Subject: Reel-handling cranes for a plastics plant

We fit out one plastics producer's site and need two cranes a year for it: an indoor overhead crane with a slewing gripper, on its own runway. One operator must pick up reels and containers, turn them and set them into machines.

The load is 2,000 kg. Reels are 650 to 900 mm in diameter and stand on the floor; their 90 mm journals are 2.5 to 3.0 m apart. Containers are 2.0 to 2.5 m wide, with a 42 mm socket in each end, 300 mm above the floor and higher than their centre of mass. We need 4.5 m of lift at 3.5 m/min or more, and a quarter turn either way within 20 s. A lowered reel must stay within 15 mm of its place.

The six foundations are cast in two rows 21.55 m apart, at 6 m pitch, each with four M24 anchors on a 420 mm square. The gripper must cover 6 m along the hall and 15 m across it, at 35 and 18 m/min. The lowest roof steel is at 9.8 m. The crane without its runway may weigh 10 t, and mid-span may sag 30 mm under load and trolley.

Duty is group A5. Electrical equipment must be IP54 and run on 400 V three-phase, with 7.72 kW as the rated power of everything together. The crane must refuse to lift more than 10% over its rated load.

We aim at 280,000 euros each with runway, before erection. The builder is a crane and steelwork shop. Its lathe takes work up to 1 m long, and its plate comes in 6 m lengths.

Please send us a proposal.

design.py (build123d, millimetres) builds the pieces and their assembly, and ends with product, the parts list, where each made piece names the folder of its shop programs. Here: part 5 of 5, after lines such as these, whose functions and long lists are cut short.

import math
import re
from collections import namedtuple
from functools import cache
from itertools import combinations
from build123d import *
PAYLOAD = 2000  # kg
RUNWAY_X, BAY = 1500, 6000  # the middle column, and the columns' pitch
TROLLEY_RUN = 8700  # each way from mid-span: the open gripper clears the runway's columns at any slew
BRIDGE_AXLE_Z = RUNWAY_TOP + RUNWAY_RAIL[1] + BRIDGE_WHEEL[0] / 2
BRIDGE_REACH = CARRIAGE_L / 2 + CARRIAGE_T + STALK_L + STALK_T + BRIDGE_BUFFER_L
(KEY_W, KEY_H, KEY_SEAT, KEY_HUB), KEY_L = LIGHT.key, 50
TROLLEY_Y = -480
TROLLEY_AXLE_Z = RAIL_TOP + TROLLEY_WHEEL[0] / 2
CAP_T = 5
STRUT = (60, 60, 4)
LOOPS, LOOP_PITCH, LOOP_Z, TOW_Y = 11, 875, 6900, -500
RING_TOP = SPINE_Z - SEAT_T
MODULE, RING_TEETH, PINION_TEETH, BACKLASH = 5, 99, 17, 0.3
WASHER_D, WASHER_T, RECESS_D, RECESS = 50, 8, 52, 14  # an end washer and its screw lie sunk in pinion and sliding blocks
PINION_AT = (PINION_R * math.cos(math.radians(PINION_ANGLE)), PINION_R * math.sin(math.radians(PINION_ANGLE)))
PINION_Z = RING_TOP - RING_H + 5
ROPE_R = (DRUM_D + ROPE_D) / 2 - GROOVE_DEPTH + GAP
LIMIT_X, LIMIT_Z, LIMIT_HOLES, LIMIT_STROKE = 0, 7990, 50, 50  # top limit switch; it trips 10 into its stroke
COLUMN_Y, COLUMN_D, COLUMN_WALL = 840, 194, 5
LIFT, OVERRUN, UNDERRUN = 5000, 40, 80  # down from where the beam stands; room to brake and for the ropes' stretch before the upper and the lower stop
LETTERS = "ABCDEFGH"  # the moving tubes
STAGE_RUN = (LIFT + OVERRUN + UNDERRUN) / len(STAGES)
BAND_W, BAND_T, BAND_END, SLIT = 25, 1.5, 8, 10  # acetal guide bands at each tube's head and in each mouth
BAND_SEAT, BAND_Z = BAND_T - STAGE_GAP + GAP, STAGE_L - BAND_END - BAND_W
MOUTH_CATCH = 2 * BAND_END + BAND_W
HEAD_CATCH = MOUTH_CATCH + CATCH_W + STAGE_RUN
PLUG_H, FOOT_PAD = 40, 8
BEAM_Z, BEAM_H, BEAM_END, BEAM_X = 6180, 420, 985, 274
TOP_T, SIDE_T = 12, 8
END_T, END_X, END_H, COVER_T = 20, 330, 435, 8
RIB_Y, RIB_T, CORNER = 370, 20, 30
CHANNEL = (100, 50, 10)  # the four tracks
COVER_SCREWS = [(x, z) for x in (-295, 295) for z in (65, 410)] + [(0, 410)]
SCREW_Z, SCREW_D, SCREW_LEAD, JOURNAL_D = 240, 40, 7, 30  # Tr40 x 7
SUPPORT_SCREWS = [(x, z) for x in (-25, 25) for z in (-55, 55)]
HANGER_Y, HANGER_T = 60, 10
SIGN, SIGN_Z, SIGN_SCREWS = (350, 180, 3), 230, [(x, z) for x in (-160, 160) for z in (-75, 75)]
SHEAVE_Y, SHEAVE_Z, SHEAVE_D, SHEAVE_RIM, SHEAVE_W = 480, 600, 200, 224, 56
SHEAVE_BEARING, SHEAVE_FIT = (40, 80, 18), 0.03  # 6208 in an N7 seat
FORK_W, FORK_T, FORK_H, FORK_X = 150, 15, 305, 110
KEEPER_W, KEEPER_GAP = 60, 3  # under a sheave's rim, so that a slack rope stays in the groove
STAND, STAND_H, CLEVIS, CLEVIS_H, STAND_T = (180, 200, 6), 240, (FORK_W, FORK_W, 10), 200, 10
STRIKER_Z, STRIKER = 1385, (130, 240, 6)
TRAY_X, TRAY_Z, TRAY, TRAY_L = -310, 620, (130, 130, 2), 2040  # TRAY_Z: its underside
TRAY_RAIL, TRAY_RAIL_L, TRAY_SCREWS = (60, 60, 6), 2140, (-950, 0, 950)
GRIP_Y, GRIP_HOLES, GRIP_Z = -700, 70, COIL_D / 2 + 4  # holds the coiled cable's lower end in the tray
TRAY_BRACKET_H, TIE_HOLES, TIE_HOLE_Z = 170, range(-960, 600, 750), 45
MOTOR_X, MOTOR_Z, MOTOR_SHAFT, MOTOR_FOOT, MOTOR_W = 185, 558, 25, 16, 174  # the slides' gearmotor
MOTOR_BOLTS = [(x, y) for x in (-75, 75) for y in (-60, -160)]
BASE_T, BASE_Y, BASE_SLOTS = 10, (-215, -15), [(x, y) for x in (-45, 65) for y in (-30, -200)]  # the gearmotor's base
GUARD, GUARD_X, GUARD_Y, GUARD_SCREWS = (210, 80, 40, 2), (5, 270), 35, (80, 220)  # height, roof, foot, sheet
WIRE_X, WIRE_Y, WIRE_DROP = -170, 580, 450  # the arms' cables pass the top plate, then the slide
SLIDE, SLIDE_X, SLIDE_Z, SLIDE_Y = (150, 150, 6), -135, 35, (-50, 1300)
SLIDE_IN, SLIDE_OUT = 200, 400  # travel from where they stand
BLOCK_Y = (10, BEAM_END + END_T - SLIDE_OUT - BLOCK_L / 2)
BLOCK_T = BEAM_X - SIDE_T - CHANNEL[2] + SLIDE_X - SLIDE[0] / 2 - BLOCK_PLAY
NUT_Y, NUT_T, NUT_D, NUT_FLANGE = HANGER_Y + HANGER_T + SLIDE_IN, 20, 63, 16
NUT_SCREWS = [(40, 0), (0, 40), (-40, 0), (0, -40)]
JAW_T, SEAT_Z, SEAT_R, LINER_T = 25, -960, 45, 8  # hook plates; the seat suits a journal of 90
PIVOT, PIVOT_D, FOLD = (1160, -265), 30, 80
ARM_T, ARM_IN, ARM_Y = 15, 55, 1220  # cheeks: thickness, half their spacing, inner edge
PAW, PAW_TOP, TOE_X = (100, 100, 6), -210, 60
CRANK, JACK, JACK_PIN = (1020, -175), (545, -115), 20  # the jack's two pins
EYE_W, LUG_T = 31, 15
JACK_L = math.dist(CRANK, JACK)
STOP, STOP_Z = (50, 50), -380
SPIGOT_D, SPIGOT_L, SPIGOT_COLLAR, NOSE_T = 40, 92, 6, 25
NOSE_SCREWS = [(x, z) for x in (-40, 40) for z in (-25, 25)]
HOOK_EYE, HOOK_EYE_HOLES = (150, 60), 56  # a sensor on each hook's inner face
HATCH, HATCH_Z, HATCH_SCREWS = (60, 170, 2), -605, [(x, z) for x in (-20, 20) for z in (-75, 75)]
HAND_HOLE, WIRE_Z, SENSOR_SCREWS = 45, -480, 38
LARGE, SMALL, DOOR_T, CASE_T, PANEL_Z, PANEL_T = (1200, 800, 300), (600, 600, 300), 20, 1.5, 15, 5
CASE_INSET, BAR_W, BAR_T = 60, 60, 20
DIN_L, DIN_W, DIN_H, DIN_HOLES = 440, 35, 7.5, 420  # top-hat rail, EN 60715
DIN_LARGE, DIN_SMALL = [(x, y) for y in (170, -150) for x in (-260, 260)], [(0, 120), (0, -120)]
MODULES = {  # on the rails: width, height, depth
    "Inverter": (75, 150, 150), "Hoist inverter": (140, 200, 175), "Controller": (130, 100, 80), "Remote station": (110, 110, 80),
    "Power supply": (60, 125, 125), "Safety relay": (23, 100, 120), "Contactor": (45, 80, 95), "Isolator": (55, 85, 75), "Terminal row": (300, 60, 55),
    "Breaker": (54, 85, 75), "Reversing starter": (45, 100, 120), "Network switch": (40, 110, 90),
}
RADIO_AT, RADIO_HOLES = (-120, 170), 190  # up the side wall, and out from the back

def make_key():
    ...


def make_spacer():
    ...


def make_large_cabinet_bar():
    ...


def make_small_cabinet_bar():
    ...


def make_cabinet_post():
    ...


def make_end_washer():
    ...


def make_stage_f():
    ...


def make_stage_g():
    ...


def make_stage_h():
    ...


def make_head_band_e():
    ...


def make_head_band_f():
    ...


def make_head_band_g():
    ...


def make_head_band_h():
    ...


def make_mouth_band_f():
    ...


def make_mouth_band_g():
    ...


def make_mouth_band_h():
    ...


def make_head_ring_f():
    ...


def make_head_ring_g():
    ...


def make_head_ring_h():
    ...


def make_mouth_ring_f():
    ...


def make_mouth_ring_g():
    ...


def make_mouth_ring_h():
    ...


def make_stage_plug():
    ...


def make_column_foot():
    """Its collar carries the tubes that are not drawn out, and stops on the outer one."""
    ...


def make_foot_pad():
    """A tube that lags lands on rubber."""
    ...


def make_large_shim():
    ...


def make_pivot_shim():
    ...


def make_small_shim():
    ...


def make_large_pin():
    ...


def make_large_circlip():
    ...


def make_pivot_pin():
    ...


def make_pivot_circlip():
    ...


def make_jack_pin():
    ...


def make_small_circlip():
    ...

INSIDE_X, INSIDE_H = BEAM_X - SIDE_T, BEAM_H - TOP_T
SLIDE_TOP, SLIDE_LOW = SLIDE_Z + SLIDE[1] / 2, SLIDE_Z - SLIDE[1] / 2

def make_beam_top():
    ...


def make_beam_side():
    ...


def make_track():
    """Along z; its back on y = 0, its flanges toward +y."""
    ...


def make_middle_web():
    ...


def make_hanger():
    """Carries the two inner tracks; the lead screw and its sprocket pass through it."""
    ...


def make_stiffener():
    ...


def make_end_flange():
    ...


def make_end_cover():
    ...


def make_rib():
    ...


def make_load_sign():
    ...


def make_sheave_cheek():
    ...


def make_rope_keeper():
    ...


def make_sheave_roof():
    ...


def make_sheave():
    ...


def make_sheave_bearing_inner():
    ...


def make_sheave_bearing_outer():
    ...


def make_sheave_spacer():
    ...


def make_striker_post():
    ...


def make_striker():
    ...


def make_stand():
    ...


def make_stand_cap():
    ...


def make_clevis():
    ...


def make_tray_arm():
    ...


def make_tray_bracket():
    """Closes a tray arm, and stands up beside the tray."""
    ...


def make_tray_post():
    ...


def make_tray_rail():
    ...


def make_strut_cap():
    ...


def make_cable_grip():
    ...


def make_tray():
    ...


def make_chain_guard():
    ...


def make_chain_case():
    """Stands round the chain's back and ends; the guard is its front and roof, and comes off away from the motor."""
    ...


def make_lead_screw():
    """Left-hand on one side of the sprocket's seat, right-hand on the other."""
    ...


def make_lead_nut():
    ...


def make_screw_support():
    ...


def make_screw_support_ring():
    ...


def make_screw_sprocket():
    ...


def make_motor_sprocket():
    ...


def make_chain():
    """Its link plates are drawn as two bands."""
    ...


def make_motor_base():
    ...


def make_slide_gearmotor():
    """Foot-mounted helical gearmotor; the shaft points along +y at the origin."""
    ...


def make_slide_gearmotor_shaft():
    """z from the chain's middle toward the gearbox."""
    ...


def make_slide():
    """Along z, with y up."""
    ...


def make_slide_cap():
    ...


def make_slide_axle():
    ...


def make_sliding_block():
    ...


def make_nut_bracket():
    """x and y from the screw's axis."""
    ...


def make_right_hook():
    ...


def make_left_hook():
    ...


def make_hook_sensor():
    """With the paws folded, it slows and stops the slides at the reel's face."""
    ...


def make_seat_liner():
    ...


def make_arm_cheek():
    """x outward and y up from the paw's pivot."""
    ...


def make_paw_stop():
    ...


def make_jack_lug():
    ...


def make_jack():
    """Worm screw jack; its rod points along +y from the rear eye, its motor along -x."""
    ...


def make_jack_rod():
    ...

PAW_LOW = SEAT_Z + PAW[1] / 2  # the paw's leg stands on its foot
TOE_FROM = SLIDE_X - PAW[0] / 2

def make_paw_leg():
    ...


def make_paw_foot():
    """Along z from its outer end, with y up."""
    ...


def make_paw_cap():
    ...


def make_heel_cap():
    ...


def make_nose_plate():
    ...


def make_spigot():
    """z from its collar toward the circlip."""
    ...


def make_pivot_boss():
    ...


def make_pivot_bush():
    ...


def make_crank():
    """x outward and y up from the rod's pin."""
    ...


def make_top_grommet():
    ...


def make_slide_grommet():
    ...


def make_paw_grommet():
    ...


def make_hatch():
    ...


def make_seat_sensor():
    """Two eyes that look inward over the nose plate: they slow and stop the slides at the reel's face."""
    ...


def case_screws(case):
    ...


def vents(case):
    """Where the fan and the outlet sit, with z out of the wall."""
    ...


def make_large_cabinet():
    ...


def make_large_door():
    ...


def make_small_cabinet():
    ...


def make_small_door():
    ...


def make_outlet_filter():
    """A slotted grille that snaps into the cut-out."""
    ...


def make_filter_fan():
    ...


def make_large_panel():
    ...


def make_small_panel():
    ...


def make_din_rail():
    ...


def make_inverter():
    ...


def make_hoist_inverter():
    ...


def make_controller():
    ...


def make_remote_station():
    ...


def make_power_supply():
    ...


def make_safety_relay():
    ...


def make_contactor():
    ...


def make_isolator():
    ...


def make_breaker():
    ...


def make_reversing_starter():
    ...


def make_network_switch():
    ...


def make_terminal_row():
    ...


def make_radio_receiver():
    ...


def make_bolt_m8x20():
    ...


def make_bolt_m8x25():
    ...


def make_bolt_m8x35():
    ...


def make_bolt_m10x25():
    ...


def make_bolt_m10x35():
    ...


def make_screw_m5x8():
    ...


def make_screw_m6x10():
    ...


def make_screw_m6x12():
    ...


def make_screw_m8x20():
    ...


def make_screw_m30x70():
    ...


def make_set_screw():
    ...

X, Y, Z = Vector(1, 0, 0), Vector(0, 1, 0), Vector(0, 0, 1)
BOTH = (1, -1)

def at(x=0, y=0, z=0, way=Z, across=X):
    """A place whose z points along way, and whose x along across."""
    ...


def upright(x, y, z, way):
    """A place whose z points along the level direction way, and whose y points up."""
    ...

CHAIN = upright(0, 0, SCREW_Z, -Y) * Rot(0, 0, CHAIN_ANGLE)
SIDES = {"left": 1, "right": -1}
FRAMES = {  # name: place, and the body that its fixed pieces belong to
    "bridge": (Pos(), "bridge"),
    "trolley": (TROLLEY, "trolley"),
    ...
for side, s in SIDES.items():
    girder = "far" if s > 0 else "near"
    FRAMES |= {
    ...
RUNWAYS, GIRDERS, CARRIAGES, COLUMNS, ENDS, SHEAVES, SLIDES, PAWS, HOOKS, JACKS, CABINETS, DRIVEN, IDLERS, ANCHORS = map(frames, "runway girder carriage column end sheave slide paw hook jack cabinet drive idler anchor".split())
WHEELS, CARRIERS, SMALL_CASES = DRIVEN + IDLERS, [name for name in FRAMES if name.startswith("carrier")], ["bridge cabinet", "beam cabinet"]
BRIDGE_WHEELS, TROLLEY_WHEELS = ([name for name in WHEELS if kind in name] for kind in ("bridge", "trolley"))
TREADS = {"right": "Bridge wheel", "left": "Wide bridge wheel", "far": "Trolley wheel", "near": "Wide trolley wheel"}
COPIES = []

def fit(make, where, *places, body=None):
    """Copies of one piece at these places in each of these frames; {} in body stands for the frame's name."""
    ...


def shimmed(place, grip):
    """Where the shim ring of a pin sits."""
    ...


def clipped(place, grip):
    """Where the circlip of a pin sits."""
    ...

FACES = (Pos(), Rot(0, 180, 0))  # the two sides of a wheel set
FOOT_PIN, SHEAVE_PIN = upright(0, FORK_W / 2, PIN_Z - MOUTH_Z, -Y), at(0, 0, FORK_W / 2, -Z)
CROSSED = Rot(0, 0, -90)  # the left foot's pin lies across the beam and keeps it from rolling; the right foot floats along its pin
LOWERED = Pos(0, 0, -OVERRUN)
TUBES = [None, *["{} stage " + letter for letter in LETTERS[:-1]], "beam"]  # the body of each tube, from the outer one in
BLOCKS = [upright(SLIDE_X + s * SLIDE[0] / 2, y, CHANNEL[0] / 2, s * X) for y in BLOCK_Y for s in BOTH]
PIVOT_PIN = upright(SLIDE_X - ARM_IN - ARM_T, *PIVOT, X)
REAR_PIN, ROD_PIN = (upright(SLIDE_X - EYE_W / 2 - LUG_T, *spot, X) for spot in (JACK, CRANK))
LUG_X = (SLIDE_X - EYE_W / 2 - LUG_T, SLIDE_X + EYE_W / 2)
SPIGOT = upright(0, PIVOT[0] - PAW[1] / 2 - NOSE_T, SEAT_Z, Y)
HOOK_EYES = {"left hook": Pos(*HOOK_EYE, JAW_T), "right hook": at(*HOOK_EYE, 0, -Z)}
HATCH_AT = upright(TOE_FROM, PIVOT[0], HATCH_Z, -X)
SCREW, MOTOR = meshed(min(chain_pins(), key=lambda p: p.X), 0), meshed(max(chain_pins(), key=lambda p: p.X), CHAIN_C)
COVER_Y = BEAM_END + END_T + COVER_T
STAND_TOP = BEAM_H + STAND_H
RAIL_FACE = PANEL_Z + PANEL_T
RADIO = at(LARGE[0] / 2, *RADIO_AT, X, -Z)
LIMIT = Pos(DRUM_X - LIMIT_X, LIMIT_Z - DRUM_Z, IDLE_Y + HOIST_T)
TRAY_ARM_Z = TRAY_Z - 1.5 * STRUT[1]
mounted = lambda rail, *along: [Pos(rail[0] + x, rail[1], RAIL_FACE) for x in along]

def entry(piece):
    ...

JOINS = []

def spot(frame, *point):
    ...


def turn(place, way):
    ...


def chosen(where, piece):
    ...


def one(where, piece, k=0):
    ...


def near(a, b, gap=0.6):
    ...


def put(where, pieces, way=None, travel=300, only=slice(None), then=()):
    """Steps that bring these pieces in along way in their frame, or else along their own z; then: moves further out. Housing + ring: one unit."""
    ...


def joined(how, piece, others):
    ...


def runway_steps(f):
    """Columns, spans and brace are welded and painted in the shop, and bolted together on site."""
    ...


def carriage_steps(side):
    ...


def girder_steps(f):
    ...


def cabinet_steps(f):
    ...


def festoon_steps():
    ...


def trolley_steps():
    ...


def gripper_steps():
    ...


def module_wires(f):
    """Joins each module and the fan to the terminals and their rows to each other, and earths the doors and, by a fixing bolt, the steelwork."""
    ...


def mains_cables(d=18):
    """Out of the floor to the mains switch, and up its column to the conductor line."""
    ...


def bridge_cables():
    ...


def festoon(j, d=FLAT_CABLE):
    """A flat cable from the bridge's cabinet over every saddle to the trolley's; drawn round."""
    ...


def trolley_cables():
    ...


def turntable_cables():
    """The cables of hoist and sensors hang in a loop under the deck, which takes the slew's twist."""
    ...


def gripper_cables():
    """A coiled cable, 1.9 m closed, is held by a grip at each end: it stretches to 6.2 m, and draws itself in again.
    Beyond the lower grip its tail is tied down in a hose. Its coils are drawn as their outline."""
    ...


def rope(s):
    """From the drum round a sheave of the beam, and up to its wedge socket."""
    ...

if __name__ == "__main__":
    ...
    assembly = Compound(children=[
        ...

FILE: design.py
        *fit(make_head_band_e, COLUMNS, LOWERED * Pos(0, 0, BAND_Z), body=TUBES[5]),  # Head band E
        *fit(make_mouth_band_f, COLUMNS, LOWERED * Pos(0, 0, BAND_END), body=TUBES[5]),  # Mouth band F
        *fit(make_mouth_ring_f, COLUMNS, LOWERED * Pos(0, 0, MOUTH_CATCH), body=TUBES[5]),  # Mouth ring F
        *fit(make_stage_f, COLUMNS, LOWERED, body=TUBES[6]),  # Stage F
        *fit(make_head_ring_f, COLUMNS, LOWERED * Pos(0, 0, HEAD_CATCH), body=TUBES[6]),  # Head ring F
        *fit(make_head_band_f, COLUMNS, LOWERED * Pos(0, 0, BAND_Z), body=TUBES[6]),  # Head band F
        *fit(make_mouth_band_g, COLUMNS, LOWERED * Pos(0, 0, BAND_END), body=TUBES[6]),  # Mouth band G
        *fit(make_mouth_ring_g, COLUMNS, LOWERED * Pos(0, 0, MOUTH_CATCH), body=TUBES[6]),  # Mouth ring G
        *fit(make_stage_g, COLUMNS, LOWERED, body=TUBES[7]),  # Stage G
        *fit(make_head_ring_g, COLUMNS, LOWERED * Pos(0, 0, HEAD_CATCH), body=TUBES[7]),  # Head ring G
        *fit(make_head_band_g, COLUMNS, LOWERED * Pos(0, 0, BAND_Z), body=TUBES[7]),  # Head band G
        *fit(make_mouth_band_h, COLUMNS, LOWERED * Pos(0, 0, BAND_END), body=TUBES[7]),  # Mouth band H
        *fit(make_mouth_ring_h, COLUMNS, LOWERED * Pos(0, 0, MOUTH_CATCH), body=TUBES[7]),  # Mouth ring H
        *fit(make_stage_h, COLUMNS, LOWERED, body=TUBES[8]),  # Stage H
        *fit(make_head_ring_h, COLUMNS, LOWERED * Pos(0, 0, HEAD_CATCH), body=TUBES[8]),  # Head ring H
        *fit(make_head_band_h, COLUMNS, LOWERED * Pos(0, 0, BAND_Z), body=TUBES[8]),  # Head band H
        *fit(make_stage_plug, COLUMNS, LOWERED, body="beam"),  # Stage plug
        *fit(make_column_foot, "left column", LOWERED * CROSSED, body="beam"),  # Column foot
        *fit(make_column_foot, "right column", LOWERED, body="beam"),  # Column foot
        *fit(make_foot_pad, COLUMNS, LOWERED * Pos(0, 0, -FOOT_PAD), body="beam"),  # Foot pad
        *fit(make_screw_m30x70, COLUMNS, LOWERED * at(0, 0, -30, -Z), body="beam"),  # Screw M30x70
        *fit(make_large_pin, "left column", CROSSED * FOOT_PIN, body="beam"),  # Large pin
        *fit(make_large_pin, "right column", FOOT_PIN, body="beam"),  # Large pin
        *fit(make_large_shim, "left column", shimmed(CROSSED * FOOT_PIN, FORK_W), body="beam"),  # Large shim
        *fit(make_large_circlip, "left column", clipped(CROSSED * FOOT_PIN, FORK_W), body="beam"),  # Large circlip
        *fit(make_large_shim, "right column", shimmed(FOOT_PIN, FORK_W), body="beam"),  # Large shim
        *fit(make_large_circlip, "right column", clipped(FOOT_PIN, FORK_W), body="beam"),  # Large circlip

        *fit(make_beam_top, "beam", Pos(0, 0, INSIDE_H)),  # Beam top
        *fit(make_top_grommet, ENDS, Pos(WIRE_X, WIRE_Y, BEAM_H)),  # Top grommet
        *fit(make_beam_side, ENDS, upright(INSIDE_X, 0, 0, X)),  # Beam side
        *fit(make_track, ENDS, *[at(x, -BEAM_END, CHANNEL[0] / 2, Y, Z) for x in (-INSIDE_X, SIDE_T / 2)]),  # Track
        *fit(make_middle_web, "beam", upright(-SIDE_T / 2, 0, CHANNEL[0] / 2, X)),  # Middle web
        *fit(make_hanger, ENDS, upright(0, HANGER_Y, 0, Y)),  # Hanger
        *fit(make_stiffener, ENDS, upright(0, SHEAVE_Y - HANGER_T / 2, INSIDE_H, Y)),  # Stiffener
        *fit(make_end_flange, ENDS, upright(0, BEAM_END + END_T, 0, -Y)),  # End flange
        *fit(make_rib, ENDS, *[upright(0, RIB_Y - s * RIB_T / 2, 0, s * Y) for s in BOTH]),  # Rib
        *fit(make_end_cover, ENDS, upright(0, COVER_Y, 0, -Y)),  # End cover
        *fit(make_screw_support, ENDS, upright(0, BEAM_END + END_T, SCREW_Z, -Y)),  # Screw support
        *fit(make_screw_support_ring, ENDS, upright(0, BEAM_END + END_T, SCREW_Z, -Y), body="lead screw"),  # Screw support ring
        *fit(make_bolt_m10x25, ENDS, *[upright(x, COVER_Y, z, Y) for x, z in COVER_SCREWS + [(x, SCREW_Z + z) for x, z in SUPPORT_SCREWS]]),  # Bolt M10x25
        *fit(make_load_sign, ENDS, upright(BEAM_X, 0, SIGN_Z, X)),  # Load sign
        *fit(make_screw_m6x10, ENDS, *[upright(BEAM_X + SIGN[2], y, SIGN_Z + z, X) for y, z in SIGN_SCREWS]),  # Screw M6x10
        *fit(make_sheave_cheek, ENDS, *[upright(0, SHEAVE_Y + s * (FORK_W / 2 - FORK_T), BEAM_H, s * Y) for s in BOTH]),  # Sheave cheek
        *fit(make_rope_keeper, ENDS, Pos(0, SHEAVE_Y, SHEAVE_Z - SHEAVE_RIM / 2 - KEEPER_GAP - STAND_T)),  # Rope keeper
        *fit(make_sheave_roof, ENDS, Pos(0, SHEAVE_Y, BEAM_H + FORK_H)),  # Sheave roof
        *fit(make_striker_post, "left end", Pos(0, SHEAVE_Y, BEAM_H + FORK_H + STAND_T)),  # Striker post
        *fit(make_striker, "left end", Pos(0, SHEAVE_Y, STRIKER_Z)),  # Striker
        *fit(make_stand, ENDS, Pos(0, COLUMN_Y, BEAM_H)),  # Stand
        *fit(make_stand_cap, ENDS, Pos(0, COLUMN_Y, STAND_TOP)),  # Stand cap
        *fit(make_clevis, "left end", Pos(0, COLUMN_Y, STAND_TOP + STAND_T) * CROSSED),  # Clevis
        *fit(make_clevis, "right end", Pos(0, COLUMN_Y, STAND_TOP + STAND_T)),  # Clevis
        *fit(make_sheave, SHEAVES, body="{}"),  # Sheave
        *fit(make_sheave_bearing_outer, SHEAVES, *[face * Pos(0, 0, -SHEAVE_W / 2) for face in FACES], body="{}"),  # Sheave bearing outer
        *fit(make_sheave_bearing_inner, SHEAVES, *[face * Pos(0, 0, -SHEAVE_W / 2) for face in FACES]),  # Sheave bearing inner
        *fit(make_spacer, SHEAVES, *[face * Pos(0, 0, SHEAVE_W / 2) for face in FACES]),  # Spacer
        *fit(make_sheave_spacer, SHEAVES, Pos(0, 0, SHEAVE_BEARING[2] - SHEAVE_W / 2)),  # Sheave spacer
        *fit(make_large_pin, SHEAVES, SHEAVE_PIN),  # Large pin
        *fit(make_large_shim, SHEAVES, shimmed(SHEAVE_PIN, FORK_W)),  # Large shim
        *fit(make_large_circlip, SHEAVES, clipped(SHEAVE_PIN, FORK_W)),  # Large circlip
        *fit(make_tray_post, "beam", Pos(-(STAND[0] + STRUT[0]) / 2, 0, BEAM_H)),  # Tray post
        *fit(make_tray_arm, "beam", *[upright(-STAND[0] / 2, k * COLUMN_Y, TRAY_ARM_Z, -X) for k in (-1, 0, 1)]),  # Tray arm
        *fit(make_tray_bracket, "beam", *[upright(TRAY_X - TRAY[0] / 2 - 1, k * COLUMN_Y, TRAY_ARM_Z + (TRAY_BRACKET_H - STRUT[1]) / 2, -X) for k in (-1, 0, 1)]),  # Tray bracket
        *fit(make_tray_rail, "beam", upright(TRAY_X, -TRAY_RAIL_L / 2, TRAY_Z - STRUT[1] / 2, Y)),  # Tray rail
        *fit(make_strut_cap, "beam", *[upright(TRAY_X, s * TRAY_RAIL_L / 2, TRAY_Z - STRUT[1] / 2, s * Y) for s in BOTH]),  # Strut cap
        *fit(make_tray, "beam", upright(TRAY_X, -TRAY_L / 2, TRAY_Z, Y)),  # Tray
        *fit(make_cable_grip, "beam", Pos(TRAY_X, GRIP_Y, TRAY_Z + TRAY[2])),  # Cable grip
        *fit(make_screw_m6x12, "beam", *[Pos(TRAY_X, GRIP_Y + s * GRIP_HOLES / 2, TRAY_Z + TRAY[2] + 3) for s in BOTH]),  # Screw M6x12
        *fit(make_chain_case, "beam", Pos(0, 0, BEAM_H)),  # Chain case
        *fit(make_chain_guard, "beam", upright(GUARD_X[0], GUARD_Y, BEAM_H, X)),  # Chain guard
        *fit(make_screw_m6x10, "beam", *[Pos(TRAY_X, y, TRAY_Z + TRAY[2]) for y in TRAY_SCREWS], *[Pos(x, GUARD_Y + GUARD[2] / 2 + 4, BEAM_H + GUARD[3]) for x in GUARD_SCREWS]),  # Screw M6x10
        *fit(make_motor_base, "beam", Pos(MOTOR_X, 0, BEAM_H)),  # Motor base
        *fit(make_bolt_m10x25, "beam", *[Pos(MOTOR_X + x, y, BEAM_H + BASE_T) for x, y in BASE_SLOTS]),  # Bolt M10x25
        *fit(make_slide_gearmotor, "beam", Pos(MOTOR_X, 0, MOTOR_Z)),  # Slide gearmotor
        *fit(make_bolt_m8x25, "beam", *[Pos(MOTOR_X + x, y, BEAM_H + BASE_T + MOTOR_FOOT) for x, y in MOTOR_BOLTS]),  # Bolt M8x25
        *fit(make_slide_gearmotor_shaft, "beam", MOTOR, body="slide motor"),  # Slide gearmotor shaft
        *fit(make_motor_sprocket, "beam", MOTOR, body="slide motor"),  # Motor sprocket
        *fit(make_set_screw, "beam", MOTOR * at(0, MOTOR_SHAFT / 2 + 16, 18, Y), body="slide motor"),  # Set screw
        *fit(make_chain, "beam", CHAIN),  # Chain
        *fit(make_lead_screw, "beam", SCREW, body="lead screw"),  # Lead screw
        *fit(make_screw_sprocket, "beam", SCREW, body="lead screw"),  # Screw sprocket
        *fit(make_key, "beam", SCREW * at(SCREW_D / 2 - KEY_SEAT, 0, 10, X, Z), body="lead screw"),  # Key
        *fit(make_set_screw, "beam", SCREW * at(0, SCREW_D / 2 + 16, 18, Y), body="lead screw"),  # Set screw

        *fit(make_slide, SLIDES, upright(SLIDE_X, SLIDE_Y[0], SLIDE_Z, Y)),  # Slide
        *fit(make_slide_cap, SLIDES, upright(SLIDE_X, SLIDE_Y[0], SLIDE_Z, -Y)),  # Slide cap
        *fit(make_slide_grommet, SLIDES, at(WIRE_X, WIRE_DROP, SLIDE_TOP), at(WIRE_X, WIRE_DROP, SLIDE_LOW, -Z)),  # Slide grommet
        *fit(make_slide_axle, SLIDES, *[upright(SLIDE_X, y, CHANNEL[0] / 2, X) for y in BLOCK_Y]),  # Slide axle
        *fit(make_sliding_block, SLIDES, *BLOCKS),  # Sliding block
        *fit(make_end_washer, SLIDES, *[b * Pos(0, 0, BLOCK_T - RECESS) for b in BLOCKS]),  # End washer
        *fit(make_bolt_m8x20, SLIDES, *[b * Pos(0, 0, BLOCK_T - RECESS + WASHER_T) for b in BLOCKS]),  # Bolt M8x20
        *fit(make_nut_bracket, SLIDES, upright(0, NUT_Y + NUT_T, SCREW_Z, -Y)),  # Nut bracket
        *fit(make_lead_nut, SLIDES, upright(0, NUT_Y, SCREW_Z, Y)),  # Lead nut
        *fit(make_bolt_m8x35, SLIDES, *[upright(x, NUT_Y + NUT_T, SCREW_Z + z, Y) for x, z in NUT_SCREWS]),  # Bolt M8x35
        *fit(make_left_hook, "left hook"),  # Left hook
        *fit(make_right_hook, "right hook"),  # Right hook
        *fit(make_seat_liner, HOOKS),  # Seat liner
        *fit(make_screw_m8x20, HOOKS, at(0, -SEAT_R - 0.5, JAW_T / 2, Y)),  # Screw M8x20
        *[sensor for f, eye in HOOK_EYES.items() for sensor in fit(make_hook_sensor, f, eye)],  # Hook sensor
        *[screw for f, eye in HOOK_EYES.items() for screw in fit(make_screw_m6x10, f, *[eye * Pos(0, s * HOOK_EYE_HOLES / 2, 3) for s in BOTH])],  # Screw M6x10
        *fit(make_arm_cheek, SLIDES, *[upright(x, *PIVOT, X) for x in (SLIDE_X - ARM_IN - ARM_T, SLIDE_X + ARM_IN)]),  # Arm cheek

        *fit(make_paw_stop, SLIDES, upright(SLIDE_X, PIVOT[0] + PAW[1] / 2, STOP_Z, Y)),  # Paw stop
        *fit(make_jack_lug, SLIDES, *[upright(x, *JACK, X) for x in LUG_X]),  # Jack lug
        *fit(make_pivot_pin, SLIDES, PIVOT_PIN),  # Pivot pin
        *fit(make_pivot_shim, SLIDES, shimmed(PIVOT_PIN, 2 * (ARM_IN + ARM_T))),  # Pivot shim
        *fit(make_pivot_circlip, SLIDES, clipped(PIVOT_PIN, 2 * (ARM_IN + ARM_T))),  # Pivot circlip
        *fit(make_jack_pin, SLIDES, REAR_PIN),  # Jack pin
        *fit(make_small_shim, SLIDES, shimmed(REAR_PIN, EYE_W + 2 * LUG_T)),  # Small shim
        *fit(make_small_circlip, SLIDES, clipped(REAR_PIN, EYE_W + 2 * LUG_T)),  # Small circlip
        *fit(make_jack, JACKS),  # Jack
        *fit(make_jack_rod, JACKS, body="{} rod"),  # Jack rod
        *fit(make_paw_leg, PAWS, Pos(SLIDE_X, PIVOT[0], PAW_LOW)),  # Paw leg
        *fit(make_paw_foot, PAWS, upright(TOE_FROM + CAP_T, PIVOT[0], SEAT_Z, X)),  # Paw foot
        *fit(make_paw_cap, PAWS, Pos(SLIDE_X, PIVOT[0], PAW_TOP), upright(TOE_X - CAP_T, PIVOT[0], SEAT_Z, X)),  # Paw cap
        *fit(make_heel_cap, PAWS, upright(TOE_FROM + CAP_T, PIVOT[0], SEAT_Z, -X)),  # Heel cap
        *fit(make_nose_plate, PAWS, upright(0, PIVOT[0] - PAW[1] / 2, SEAT_Z, -Y)),  # Nose plate
        *fit(make_bolt_m8x35, PAWS, *[SPIGOT * at(x, y, 0, -Z) for x, y in NOSE_SCREWS]),  # Bolt M8x35
        *fit(make_crank, PAWS, *[upright(x, *CRANK, X) for x in LUG_X]),  # Crank
        *fit(make_pivot_boss, PAWS, upright(TOE_FROM, *PIVOT, X)),  # Pivot boss
        *fit(make_pivot_bush, PAWS, *[upright(SLIDE_X + s * PAW[0] / 2, *PIVOT, s * X) for s in BOTH]),  # Pivot bush
        *fit(make_spigot, PAWS, SPIGOT),  # Spigot
        *fit(make_large_shim, PAWS, shimmed(SPIGOT, NOSE_T + PAW[1])),  # Large shim
        *fit(make_large_circlip, PAWS, clipped(SPIGOT, NOSE_T + PAW[1])),  # Large circlip
        *fit(make_jack_pin, PAWS, ROD_PIN),  # Jack pin
        *fit(make_small_shim, PAWS, shimmed(ROD_PIN, EYE_W + 2 * LUG_T)),  # Small shim
        *fit(make_small_circlip, PAWS, clipped(ROD_PIN, EYE_W + 2 * LUG_T)),  # Small circlip
        *fit(make_paw_grommet, PAWS, upright(SLIDE_X + PAW[0] / 2, PIVOT[0], WIRE_Z, X)),  # Paw grommet
        *fit(make_hatch, PAWS, HATCH_AT),  # Hatch
        *fit(make_screw_m5x8, PAWS, *[HATCH_AT * Pos(x, y, HATCH[2]) for x, y in HATCH_SCREWS]),  # Screw M5x8
        *fit(make_seat_sensor, PAWS, Pos(0, PIVOT[0], PAW_LOW)),  # Seat sensor
        *fit(make_screw_m6x12, PAWS, *[Pos(s * SENSOR_SCREWS, PIVOT[0], PAW_LOW + 6) for s in BOTH]),  # Screw M6x12

        *fit(make_large_cabinet_bar, "trolley cabinet", *[Pos(s * (LARGE[0] / 2 - CASE_INSET), 0, -BAR_T) for s in BOTH]),  # Large cabinet bar
        *fit(make_small_cabinet_bar, "bridge cabinet", *[Pos(s * (SMALL[0] / 2 - CASE_INSET), 0, -BAR_T) for s in BOTH]),  # Small cabinet bar
        *fit(make_cabinet_post, "beam cabinet", *[Pos(s * (SMALL[0] / 2 - CASE_INSET), 0, -BAR_T) for s in BOTH]),  # Cabinet post
        *fit(make_large_cabinet, "trolley cabinet"),  # Large cabinet
        *fit(make_large_door, "trolley cabinet", *[Pos(s * LARGE[0] / 4, 0, LARGE[2] - DOOR_T) for s in BOTH]),  # Large door
        *fit(make_large_panel, "trolley cabinet", Pos(0, 0, PANEL_Z)),  # Large panel
        *fit(make_small_cabinet, SMALL_CASES),  # Small cabinet
        *fit(make_small_door, SMALL_CASES, Pos(0, 0, SMALL[2] - DOOR_T)),  # Small door
        *fit(make_small_panel, SMALL_CASES, Pos(0, 0, PANEL_Z)),  # Small panel
        *fit(make_bolt_m10x35, "trolley cabinet", *[Pos(x, y, RAIL_FACE) for x, y in case_screws(LARGE)]),  # Bolt M10x35
        *fit(make_bolt_m10x35, SMALL_CASES, *[Pos(x, y, RAIL_FACE) for x, y in case_screws(SMALL)]),  # Bolt M10x35
        *fit(make_din_rail, "trolley cabinet", *[Pos(x, y, RAIL_FACE) for x, y in DIN_LARGE]),  # DIN rail
        *fit(make_din_rail, SMALL_CASES, *[Pos(x, y, RAIL_FACE) for x, y in DIN_SMALL]),  # DIN rail
        *fit(make_screw_m5x8, "trolley cabinet", *[Pos(x + s * DIN_HOLES / 2, y, RAIL_FACE + 1) for x, y in DIN_LARGE for s in BOTH]),  # Screw M5x8
        *fit(make_screw_m5x8, SMALL_CASES, *[Pos(x + s * DIN_HOLES / 2, y, RAIL_FACE + 1) for x, y in DIN_SMALL for s in BOTH]),  # Screw M5x8
        *fit(make_isolator, "bridge cabinet", *mounted(DIN_SMALL[0], -190)),  # Isolator
        *fit(make_breaker, "bridge cabinet", *mounted(DIN_SMALL[0], -134)),  # Breaker
        *fit(make_contactor, "bridge cabinet", *mounted(DIN_SMALL[0], -83, -36)),  # Contactor
        *fit(make_safety_relay, "bridge cabinet", *mounted(DIN_SMALL[0], 0)),  # Safety relay
        *fit(make_network_switch, "bridge cabinet", *mounted(DIN_SMALL[0], 33)),  # Network switch
        *fit(make_inverter, "bridge cabinet", *mounted(DIN_SMALL[0], 95, 180)),  # Inverter
        *fit(make_controller, "trolley cabinet", *mounted(DIN_LARGE[0], -130)),  # Controller
        *fit(make_power_supply, "trolley cabinet", *mounted(DIN_LARGE[0], -15)),  # Power supply
        *fit(make_safety_relay, "trolley cabinet", *mounted(DIN_LARGE[0], 40)),  # Safety relay
        *fit(make_contactor, "trolley cabinet", *mounted(DIN_LARGE[0], 85, 135)),  # Contactor
        *fit(make_breaker, "trolley cabinet", *mounted(DIN_LARGE[0], 190)),  # Breaker
        *fit(make_hoist_inverter, "trolley cabinet", *mounted(DIN_LARGE[1], -115)),  # Hoist inverter
        *fit(make_inverter, "trolley cabinet", *mounted(DIN_LARGE[1], 30, 130)),  # Inverter
        *fit(make_network_switch, "trolley cabinet", *mounted(DIN_LARGE[1], 195)),  # Network switch
        *fit(make_remote_station, "beam cabinet", *mounted(DIN_SMALL[0], -140)),  # Remote station
        *fit(make_inverter, "beam cabinet", *mounted(DIN_SMALL[0], -20)),  # Inverter
        *fit(make_reversing_starter, "beam cabinet", *mounted(DIN_SMALL[0], 80, 140)),  # Reversing starter
        *fit(make_terminal_row, "trolley cabinet", *mounted(DIN_LARGE[2], 0), *mounted(DIN_LARGE[3], 0)),  # Terminal row
        *fit(make_terminal_row, SMALL_CASES, *mounted(DIN_SMALL[1], 0)),  # Terminal row
        *fit(make_filter_fan, "trolley cabinet", vents(LARGE)[0]),  # Filter fan
        *fit(make_filter_fan, SMALL_CASES, vents(SMALL)[0]),  # Filter fan
        *fit(make_outlet_filter, "trolley cabinet", vents(LARGE)[1]),  # Outlet filter
        *fit(make_outlet_filter, SMALL_CASES, vents(SMALL)[1]),  # Outlet filter
        *fit(make_radio_receiver, "trolley cabinet", RADIO),  # Radio receiver
        *fit(make_screw_m6x12, "trolley cabinet", *[RADIO * Pos(0, s * RADIO_HOLES / 2, 3) for s in BOTH]),  # Screw M6x12
    ])

    RANGES = {"bridge": [RUNWAY_X - BAY + BRIDGE_REACH, RUNWAY_X + BAY - BRIDGE_REACH], "trolley": [-TROLLEY_RUN - TROLLEY_Y, TROLLEY_RUN - TROLLEY_Y]}
    SCREW_TURNS = [travel * 360 / SCREW_LEAD for travel in (-SLIDE_IN, SLIDE_OUT)]
    ROD_OUT = math.dist(JACK, tuple(Vector(PIVOT) + (Vector(CRANK) - Vector(PIVOT)).rotate(Axis.Z, -FOLD))[:2]) - JACK_L

    def joint(name, kind, on, frame, point, axis, limits=None, moves=None):
        made = {"name": name, "type": kind, "on": on, "moves": moves or name, "at": spot(frame, *point), "axis": turn(FRAMES[frame][0], axis)}
        return made | ({"range": limits} if limits else {})

    def rolling(f, drive, where, rail):
        tyre = one(f, TREADS[f.split()[0]])
        return {"follows": f"{f} wheel", "drive": drive, "friction": True, "between": [tyre, *[c.name for c in chosen(where, rail) if near(c.name, tyre)]]}

    order = sum(map(runway_steps, RUNWAYS), []) + sum(map(carriage_steps, SIDES), []) + sum(map(girder_steps, GIRDERS), [])
    order += put("right carriage", "Bolt M8x16", travel=40)
    order += cabinet_steps("bridge cabinet") + festoon_steps() + trolley_steps() + gripper_steps()

    product = {
        "name": "2 t overhead crane with a slewing, column-guided gripper",
        "yearly": 2,
        "pieces": {c.piece: entry(c.piece) for c in COPIES},
        "bodies": {body: [c.name for c in COPIES if c.body == body] for body in dict.fromkeys(c.body for c in COPIES)},  # the last stages are pinned to the beam, and count as part of it
        "joins": [
            *JOINS, *joined("weld", "Tow plate", "Tow arm"),  # the tow plate is welded on site, round the track
            *joined("clamp", "Hanger clip", "Runway beam, Conductor line"), *joined("clamp", "Track clip", "Festoon bracket, Festoon track"), *joined("clamp", "End clamp", "Festoon track"),
            *joined("press", "Screw support ring", "Lead screw"), *joined("press", "Pivot bush", "Pivot boss"),  # tight by their tolerance classes; drawn at the nominal size
            *joined("press", "Sheave bearing outer", "Sheave"), *joined("press", "Column cap", "Column tube"),
            *joined("press", "Dowel", "Joint pad"), *joined("glue", "Foot pad", "Column foot"),
            *joined("linked", "Drum shell", "Left rope, Right rope"),
            *joined("linked", "Turnbuckle", "Socket pin"), *joined("linked", "Wedge socket", "Socket pin"),  # the socket swings on its pin too
            *joined("snap", "Large circlip", "Large pin, Spigot"), *joined("snap", "Pivot circlip", "Pivot pin"), *joined("snap", "Small circlip", "Jack pin, Load pin, Socket pin"),
            *joined("snap", "DIN rail", ", ".join(MODULES)), *joined("snap", "Top grommet", "Beam top"), *joined("snap", "Slide grommet", "Slide"), *joined("snap", "Paw grommet", "Paw leg"),
            *[join for case in ("Large cabinet", "Small cabinet") for join in joined("snap", case, "Filter fan, Outlet filter")],
        ],
        "joints": [
            joint("bridge", "slide", "runway", "bridge", (0, 0, BRIDGE_AXLE_Z), X, RANGES["bridge"]) | {"lifts_off": True},  # it rests on its rails
            joint("trolley", "slide", "bridge", "trolley", (0, 0, TROLLEY_AXLE_Z), Y, RANGES["trolley"]),
            joint("slew", "hinge", "trolley", "trolley", (0, 0, RING_TOP), Z, [-180, 180], "turntable"),
            joint("lift", "slide", "turntable", "beam", (0, 0, BEAM_H), -Z, [-OVERRUN, LIFT + UNDERRUN], "beam"),
            joint("lead screw", "hinge", "beam", "beam", (0, 0, SCREW_Z), Y, SCREW_TURNS),
            joint("slide motor", "hinge", "beam", "beam", (MOTOR_X, 0, MOTOR_Z), Y),
            joint("pinion", "hinge", "trolley", "trolley", (*PINION_AT, PINION_Z), Z),
            joint("drum", "hinge", "turntable", "drum", (0, 0, 0), Z),
            joint("limit weight", "slide", "turntable", "hoist", tuple((LIMIT * Pos(0, -60, 26)).position), -Y, [-LIMIT_STROKE, 0]),
            *[joint(f"{f} wheel", "hinge", FRAMES[f][1], f, (0, 0, 0), Z) for f in WHEELS],
            *[joint(f, "slide", "bridge", f, (0, 0, 0), Y, [end * k / LOOPS for end in RANGES["trolley"]]) for k, f in enumerate(CARRIERS, 1)],
            *[joint(f"{f} stage {letter}", "slide", "turntable", f, (0, 0, 0), -Z, [-OVERRUN, k * STAGE_RUN - OVERRUN]) for f in COLUMNS for k, letter in enumerate(LETTERS[:-1], 1)],  # each slides in the tube round it
            *[joint(f, "hinge", "beam", f, (0, 0, 0), Z) for f in SHEAVES],
            *[joint(f, "hinge", "turntable", f, (0, 0, 0), Z) | {"slack": True} for f in ANCHORS],  # a rope's dead end hangs free on its load pin
            *[joint(f, "slide", "beam", f, (SLIDE_X, BLOCK_Y[1], SLIDE_Z), Y, [-SLIDE_IN, SLIDE_OUT]) for f in SLIDES],
            *[joint(f"{side} paw", "hinge", f"{side} slide", f"{side} paw", (SLIDE_X, *PIVOT), -X, [0, FOLD]) for side in SIDES],
            *[joint(f"{side} jack", "hinge", f"{side} slide", f"{side} jack", (0, 0, 0), X, [-15, 15]) for side in SIDES],
            *[joint(f"{f} rod", "slide", f, f, (0, JACK_L, 0), Y, [0, round(ROD_OUT, 1)]) for f in JACKS],
        ],
        "stops": [
            {"joint": "bridge", "at": RANGES["bridge"][0], "between": [one("left carriage", "Bridge buffer", 1), one("left runway", "Runway stop", 1)]},
            {"joint": "bridge", "at": RANGES["bridge"][1], "between": [one("left carriage", "Bridge buffer"), one("left runway", "Runway stop")]},
            {"joint": "trolley", "at": RANGES["trolley"][0], "between": [one("trolley", "Trolley buffer", 1), one("far girder", "Rail stop", 1)]},
            {"joint": "trolley", "at": RANGES["trolley"][1], "between": [one("trolley", "Trolley buffer"), one("far girder", "Rail stop")]},
            {"joint": "lift", "at": -OVERRUN, "between": ["Foot pad-1", "Column tube-1"]},
            {"joint": "lift", "at": LIFT + UNDERRUN, "between": ["Head ring H-1", "Mouth ring H-1"]},
            *[{"joint": f"{side} paw", "at": 0, "between": [one(f"{side} paw", "Paw leg"), one(f"{side} slide", "Paw stop")]} for side in SIDES],
        ],
        "loops": [{"between": [f"{side} jack rod", f"{side} paw"], "at": spot(f"{side} paw", SLIDE_X, *CRANK), "axis": [1, 0, 0]} for side in SIDES],
        "couples": [
            *[rolling(f, "bridge", RUNWAYS, "Runway rail") for f in BRIDGE_WHEELS],
            *[rolling(f, "trolley", GIRDERS, "Trolley rail") for f in TROLLEY_WHEELS],
            *[{"follows": f, "drive": "trolley", "ratio": k / LOOPS, "cable": True} for k, f in enumerate(CARRIERS, 1)],  # they are towed and pushed one after another
            {"follows": "pinion", "drive": "slew", "ratio": -RING_TEETH / PINION_TEETH, "between": ["Pinion-1", "Geared race-1"]},
            {"follows": "drum", "drive": "lift", "ratio": -2 * math.degrees(1 / ROPE_R), "cable": True},
            *[{"follows": f, "drive": "lift", "ratio": s * math.degrees(2 / SHEAVE_D), "cable": True} for f, s in zip(SHEAVES, BOTH)],
            {"follows": "slide motor", "drive": "lead screw", "between": ["Motor sprocket-1", "Screw sprocket-1"], "belt": "Chain-1"},
            *[{"follows": f, "drive": "lead screw", "ratio": SCREW_LEAD / 360, "left": f == "left slide", "between": [one(f, "Lead nut"), "Lead screw-1"]} for f in SLIDES],
        ],
        "followers": [
            {"joint": "limit weight", "between": ["Limit weight-1", "Striker-1"], "toward": 1},
            *[{"joint": f"{f} stage {letter}", "between": [one(f, f"Stage {letter}"), one(f, "Foot pad")], "toward": 1} for f in COLUMNS for letter in LETTERS[:-1]],
        ],
        "drives": [
            {"joint": "bridge", "by": ["Bridge gearmotor-1", "Bridge gearmotor shaft-1"], "rated": 3000, "peak": 5400, "speed": 667, "brake": True},  # both carriages' motors
            {"joint": "trolley", "by": ["Trolley gearmotor-1", "Trolley gearmotor shaft-1"], "rated": 2000, "peak": 3600, "speed": 333, "brake": True},  # both sides' motors
            {"joint": "slew", "by": ["Slew gearmotor-1", "Slew gearmotor shaft-1"], "rated": 1800, "peak": 2700, "speed": 6, "brake": True},
            {"joint": "lift", "by": ["Hoist gearmotor-1", "Hoist gearmotor shaft-1"], "rated": 39000, "peak": 58000, "speed": 66, "brake": True},
            {"joint": "lead screw", "by": ["Slide gearmotor-1", "Slide gearmotor shaft-1"], "rated": 33, "peak": 60, "speed": 857, "brake": True},
            *[{"joint": f"{side} paw", "by": [one(f"{side} jack", "Jack"), one(f"{side} jack", "Jack rod")], "rated": 180, "peak": 270, "speed": 16, "brake": True} for side in SIDES],  # its worm locks itself
        ],
        "tools": [{"on": one(f, "Seat liner"), "at": spot(f, 0, 0, JAW_T / 2), "payload_kg": PAYLOAD / 2} for f in HOOKS],
        "carries": [{"on": ["Seat liner-1", "Seat liner-2"], "newtons": PAYLOAD * 9.81}],
        # 400 V three-phase and earth, 25 A: mains switch, conductor line, collector, then the isolator with its fuses and two main contactors
        #   in series in the bridge's cabinet; from there the festoon's power cable feeds the trolley's cabinet, and behind that cabinet's two
        #   contactors and its breaker the coiled cable feeds the beam's.
        # 24 V, 10 A: the power supply in the trolley's cabinet. It is fed ahead of the contactors, through the bridge's breaker and three cores
        #   of the festoon's control cable, so it lives while the crane is stopped. It feeds the controller, relays, contactor coils, lamps,
        #   fans and all sensors, through the control cable and the coiled cable; the third festoon cable and the coiled cable carry Profinet.
        # Bridge motors, 2 x 2.6 A: one inverter each in the bridge's cabinet. Trolley motors, 2 x 1.1 A, and slew motor, 0.8 A: two inverters
        #   in the trolley's cabinet. Hoist motor, 6.4 A: the hoist inverter with its braking resistor. Slide motor, 1.5 A: the inverter in
        #   the beam's cabinet. Jacks, 2 x 1.1 A: its two reversing starters. Each brake hangs on its inverter's brake output, each encoder on
        #   its encoder input; each motor's cable holds the cores of its brake, encoder or end switches, and earth.
        # Profinet: a network switch in the bridge's cabinet joins its two inverters and two distance sensors; one in the trolley's joins the
        #   controller, three inverters, the trolley's distance sensor, the radio receiver and both trailing cables; the beam's remote station
        #   passes it on to its inverter.
        # Through the junction box the two load pins and the four axes of the side-load cells take six of the controller's analogue inputs; the
        #   slew datum takes a digital one. Seat and hook sensors: through the jacks' terminal boxes to the remote station.
        # Limits that need no controller: each travel switch goes through a motor's terminal box to its inverters, which stop on a cam and then
        #   only creep. The hoist's geared switch ends the lift at 0 and 5,000; the top limit switch opens the trolley's safety relay.
        # The controller opens slides and paws only while the load pins read the gripper's own weight; less than that is a slack rope, and stops
        #   the lowering. It closes the slides with half the screw's torque. With the gripper more than 1 m down it lets bridge and trolley only creep,
        #   on ramps of 0.01 m/s2, and a side load stops them.
        # Overload: when the load pins read more than the gripper and 1.1 times the payload, the hoist can only lower.
        # Stop: the radio's stop button, or loss of its signal, opens both safety relays; they drop the contactors and every brake closes.
        # A cable's cores, and the wires to a module, are drawn as one
        "cables": [*map(rope, BOTH), *mains_cables(), *map(festoon, range(3)), *bridge_cables(), *trolley_cables(), *turntable_cables(), *gripper_cables(), *sum(map(module_wires, CABINETS), [])],
        "tolerances": {"together": [["Girder end plate", "Joint pad"]]},
        "order": order,
        "show": [
            {"move": {"bridge": 2000, "trolley": 3000, "lead screw": SCREW_TURNS[1] / 2}, "seconds": 1.5},
            {"move": {"lift": 3600, "slew": 90, "left paw": FOLD, "right paw": FOLD}, "seconds": 2},
            {"move": {"lead screw": SCREW_TURNS[0] / 2}, "seconds": 1},
            {"move": {"lift": 0, "slew": 0}, "seconds": 1.5},
            {"move": {"bridge": 0, "trolley": 0, "lead screw": 0, "left paw": 0, "right paw": 0}, "seconds": 1.5},
        ],
        "stands": False,
        "mounted": [c.name for c in chosen(RUNWAYS, "Base plate")],
        "spec": {"grams": 8900000 + 6750000, "volts": 400, "watts": 7720, "ip": 54},  # all but the conductor line, its collector and the braking resistor are IP54
    }
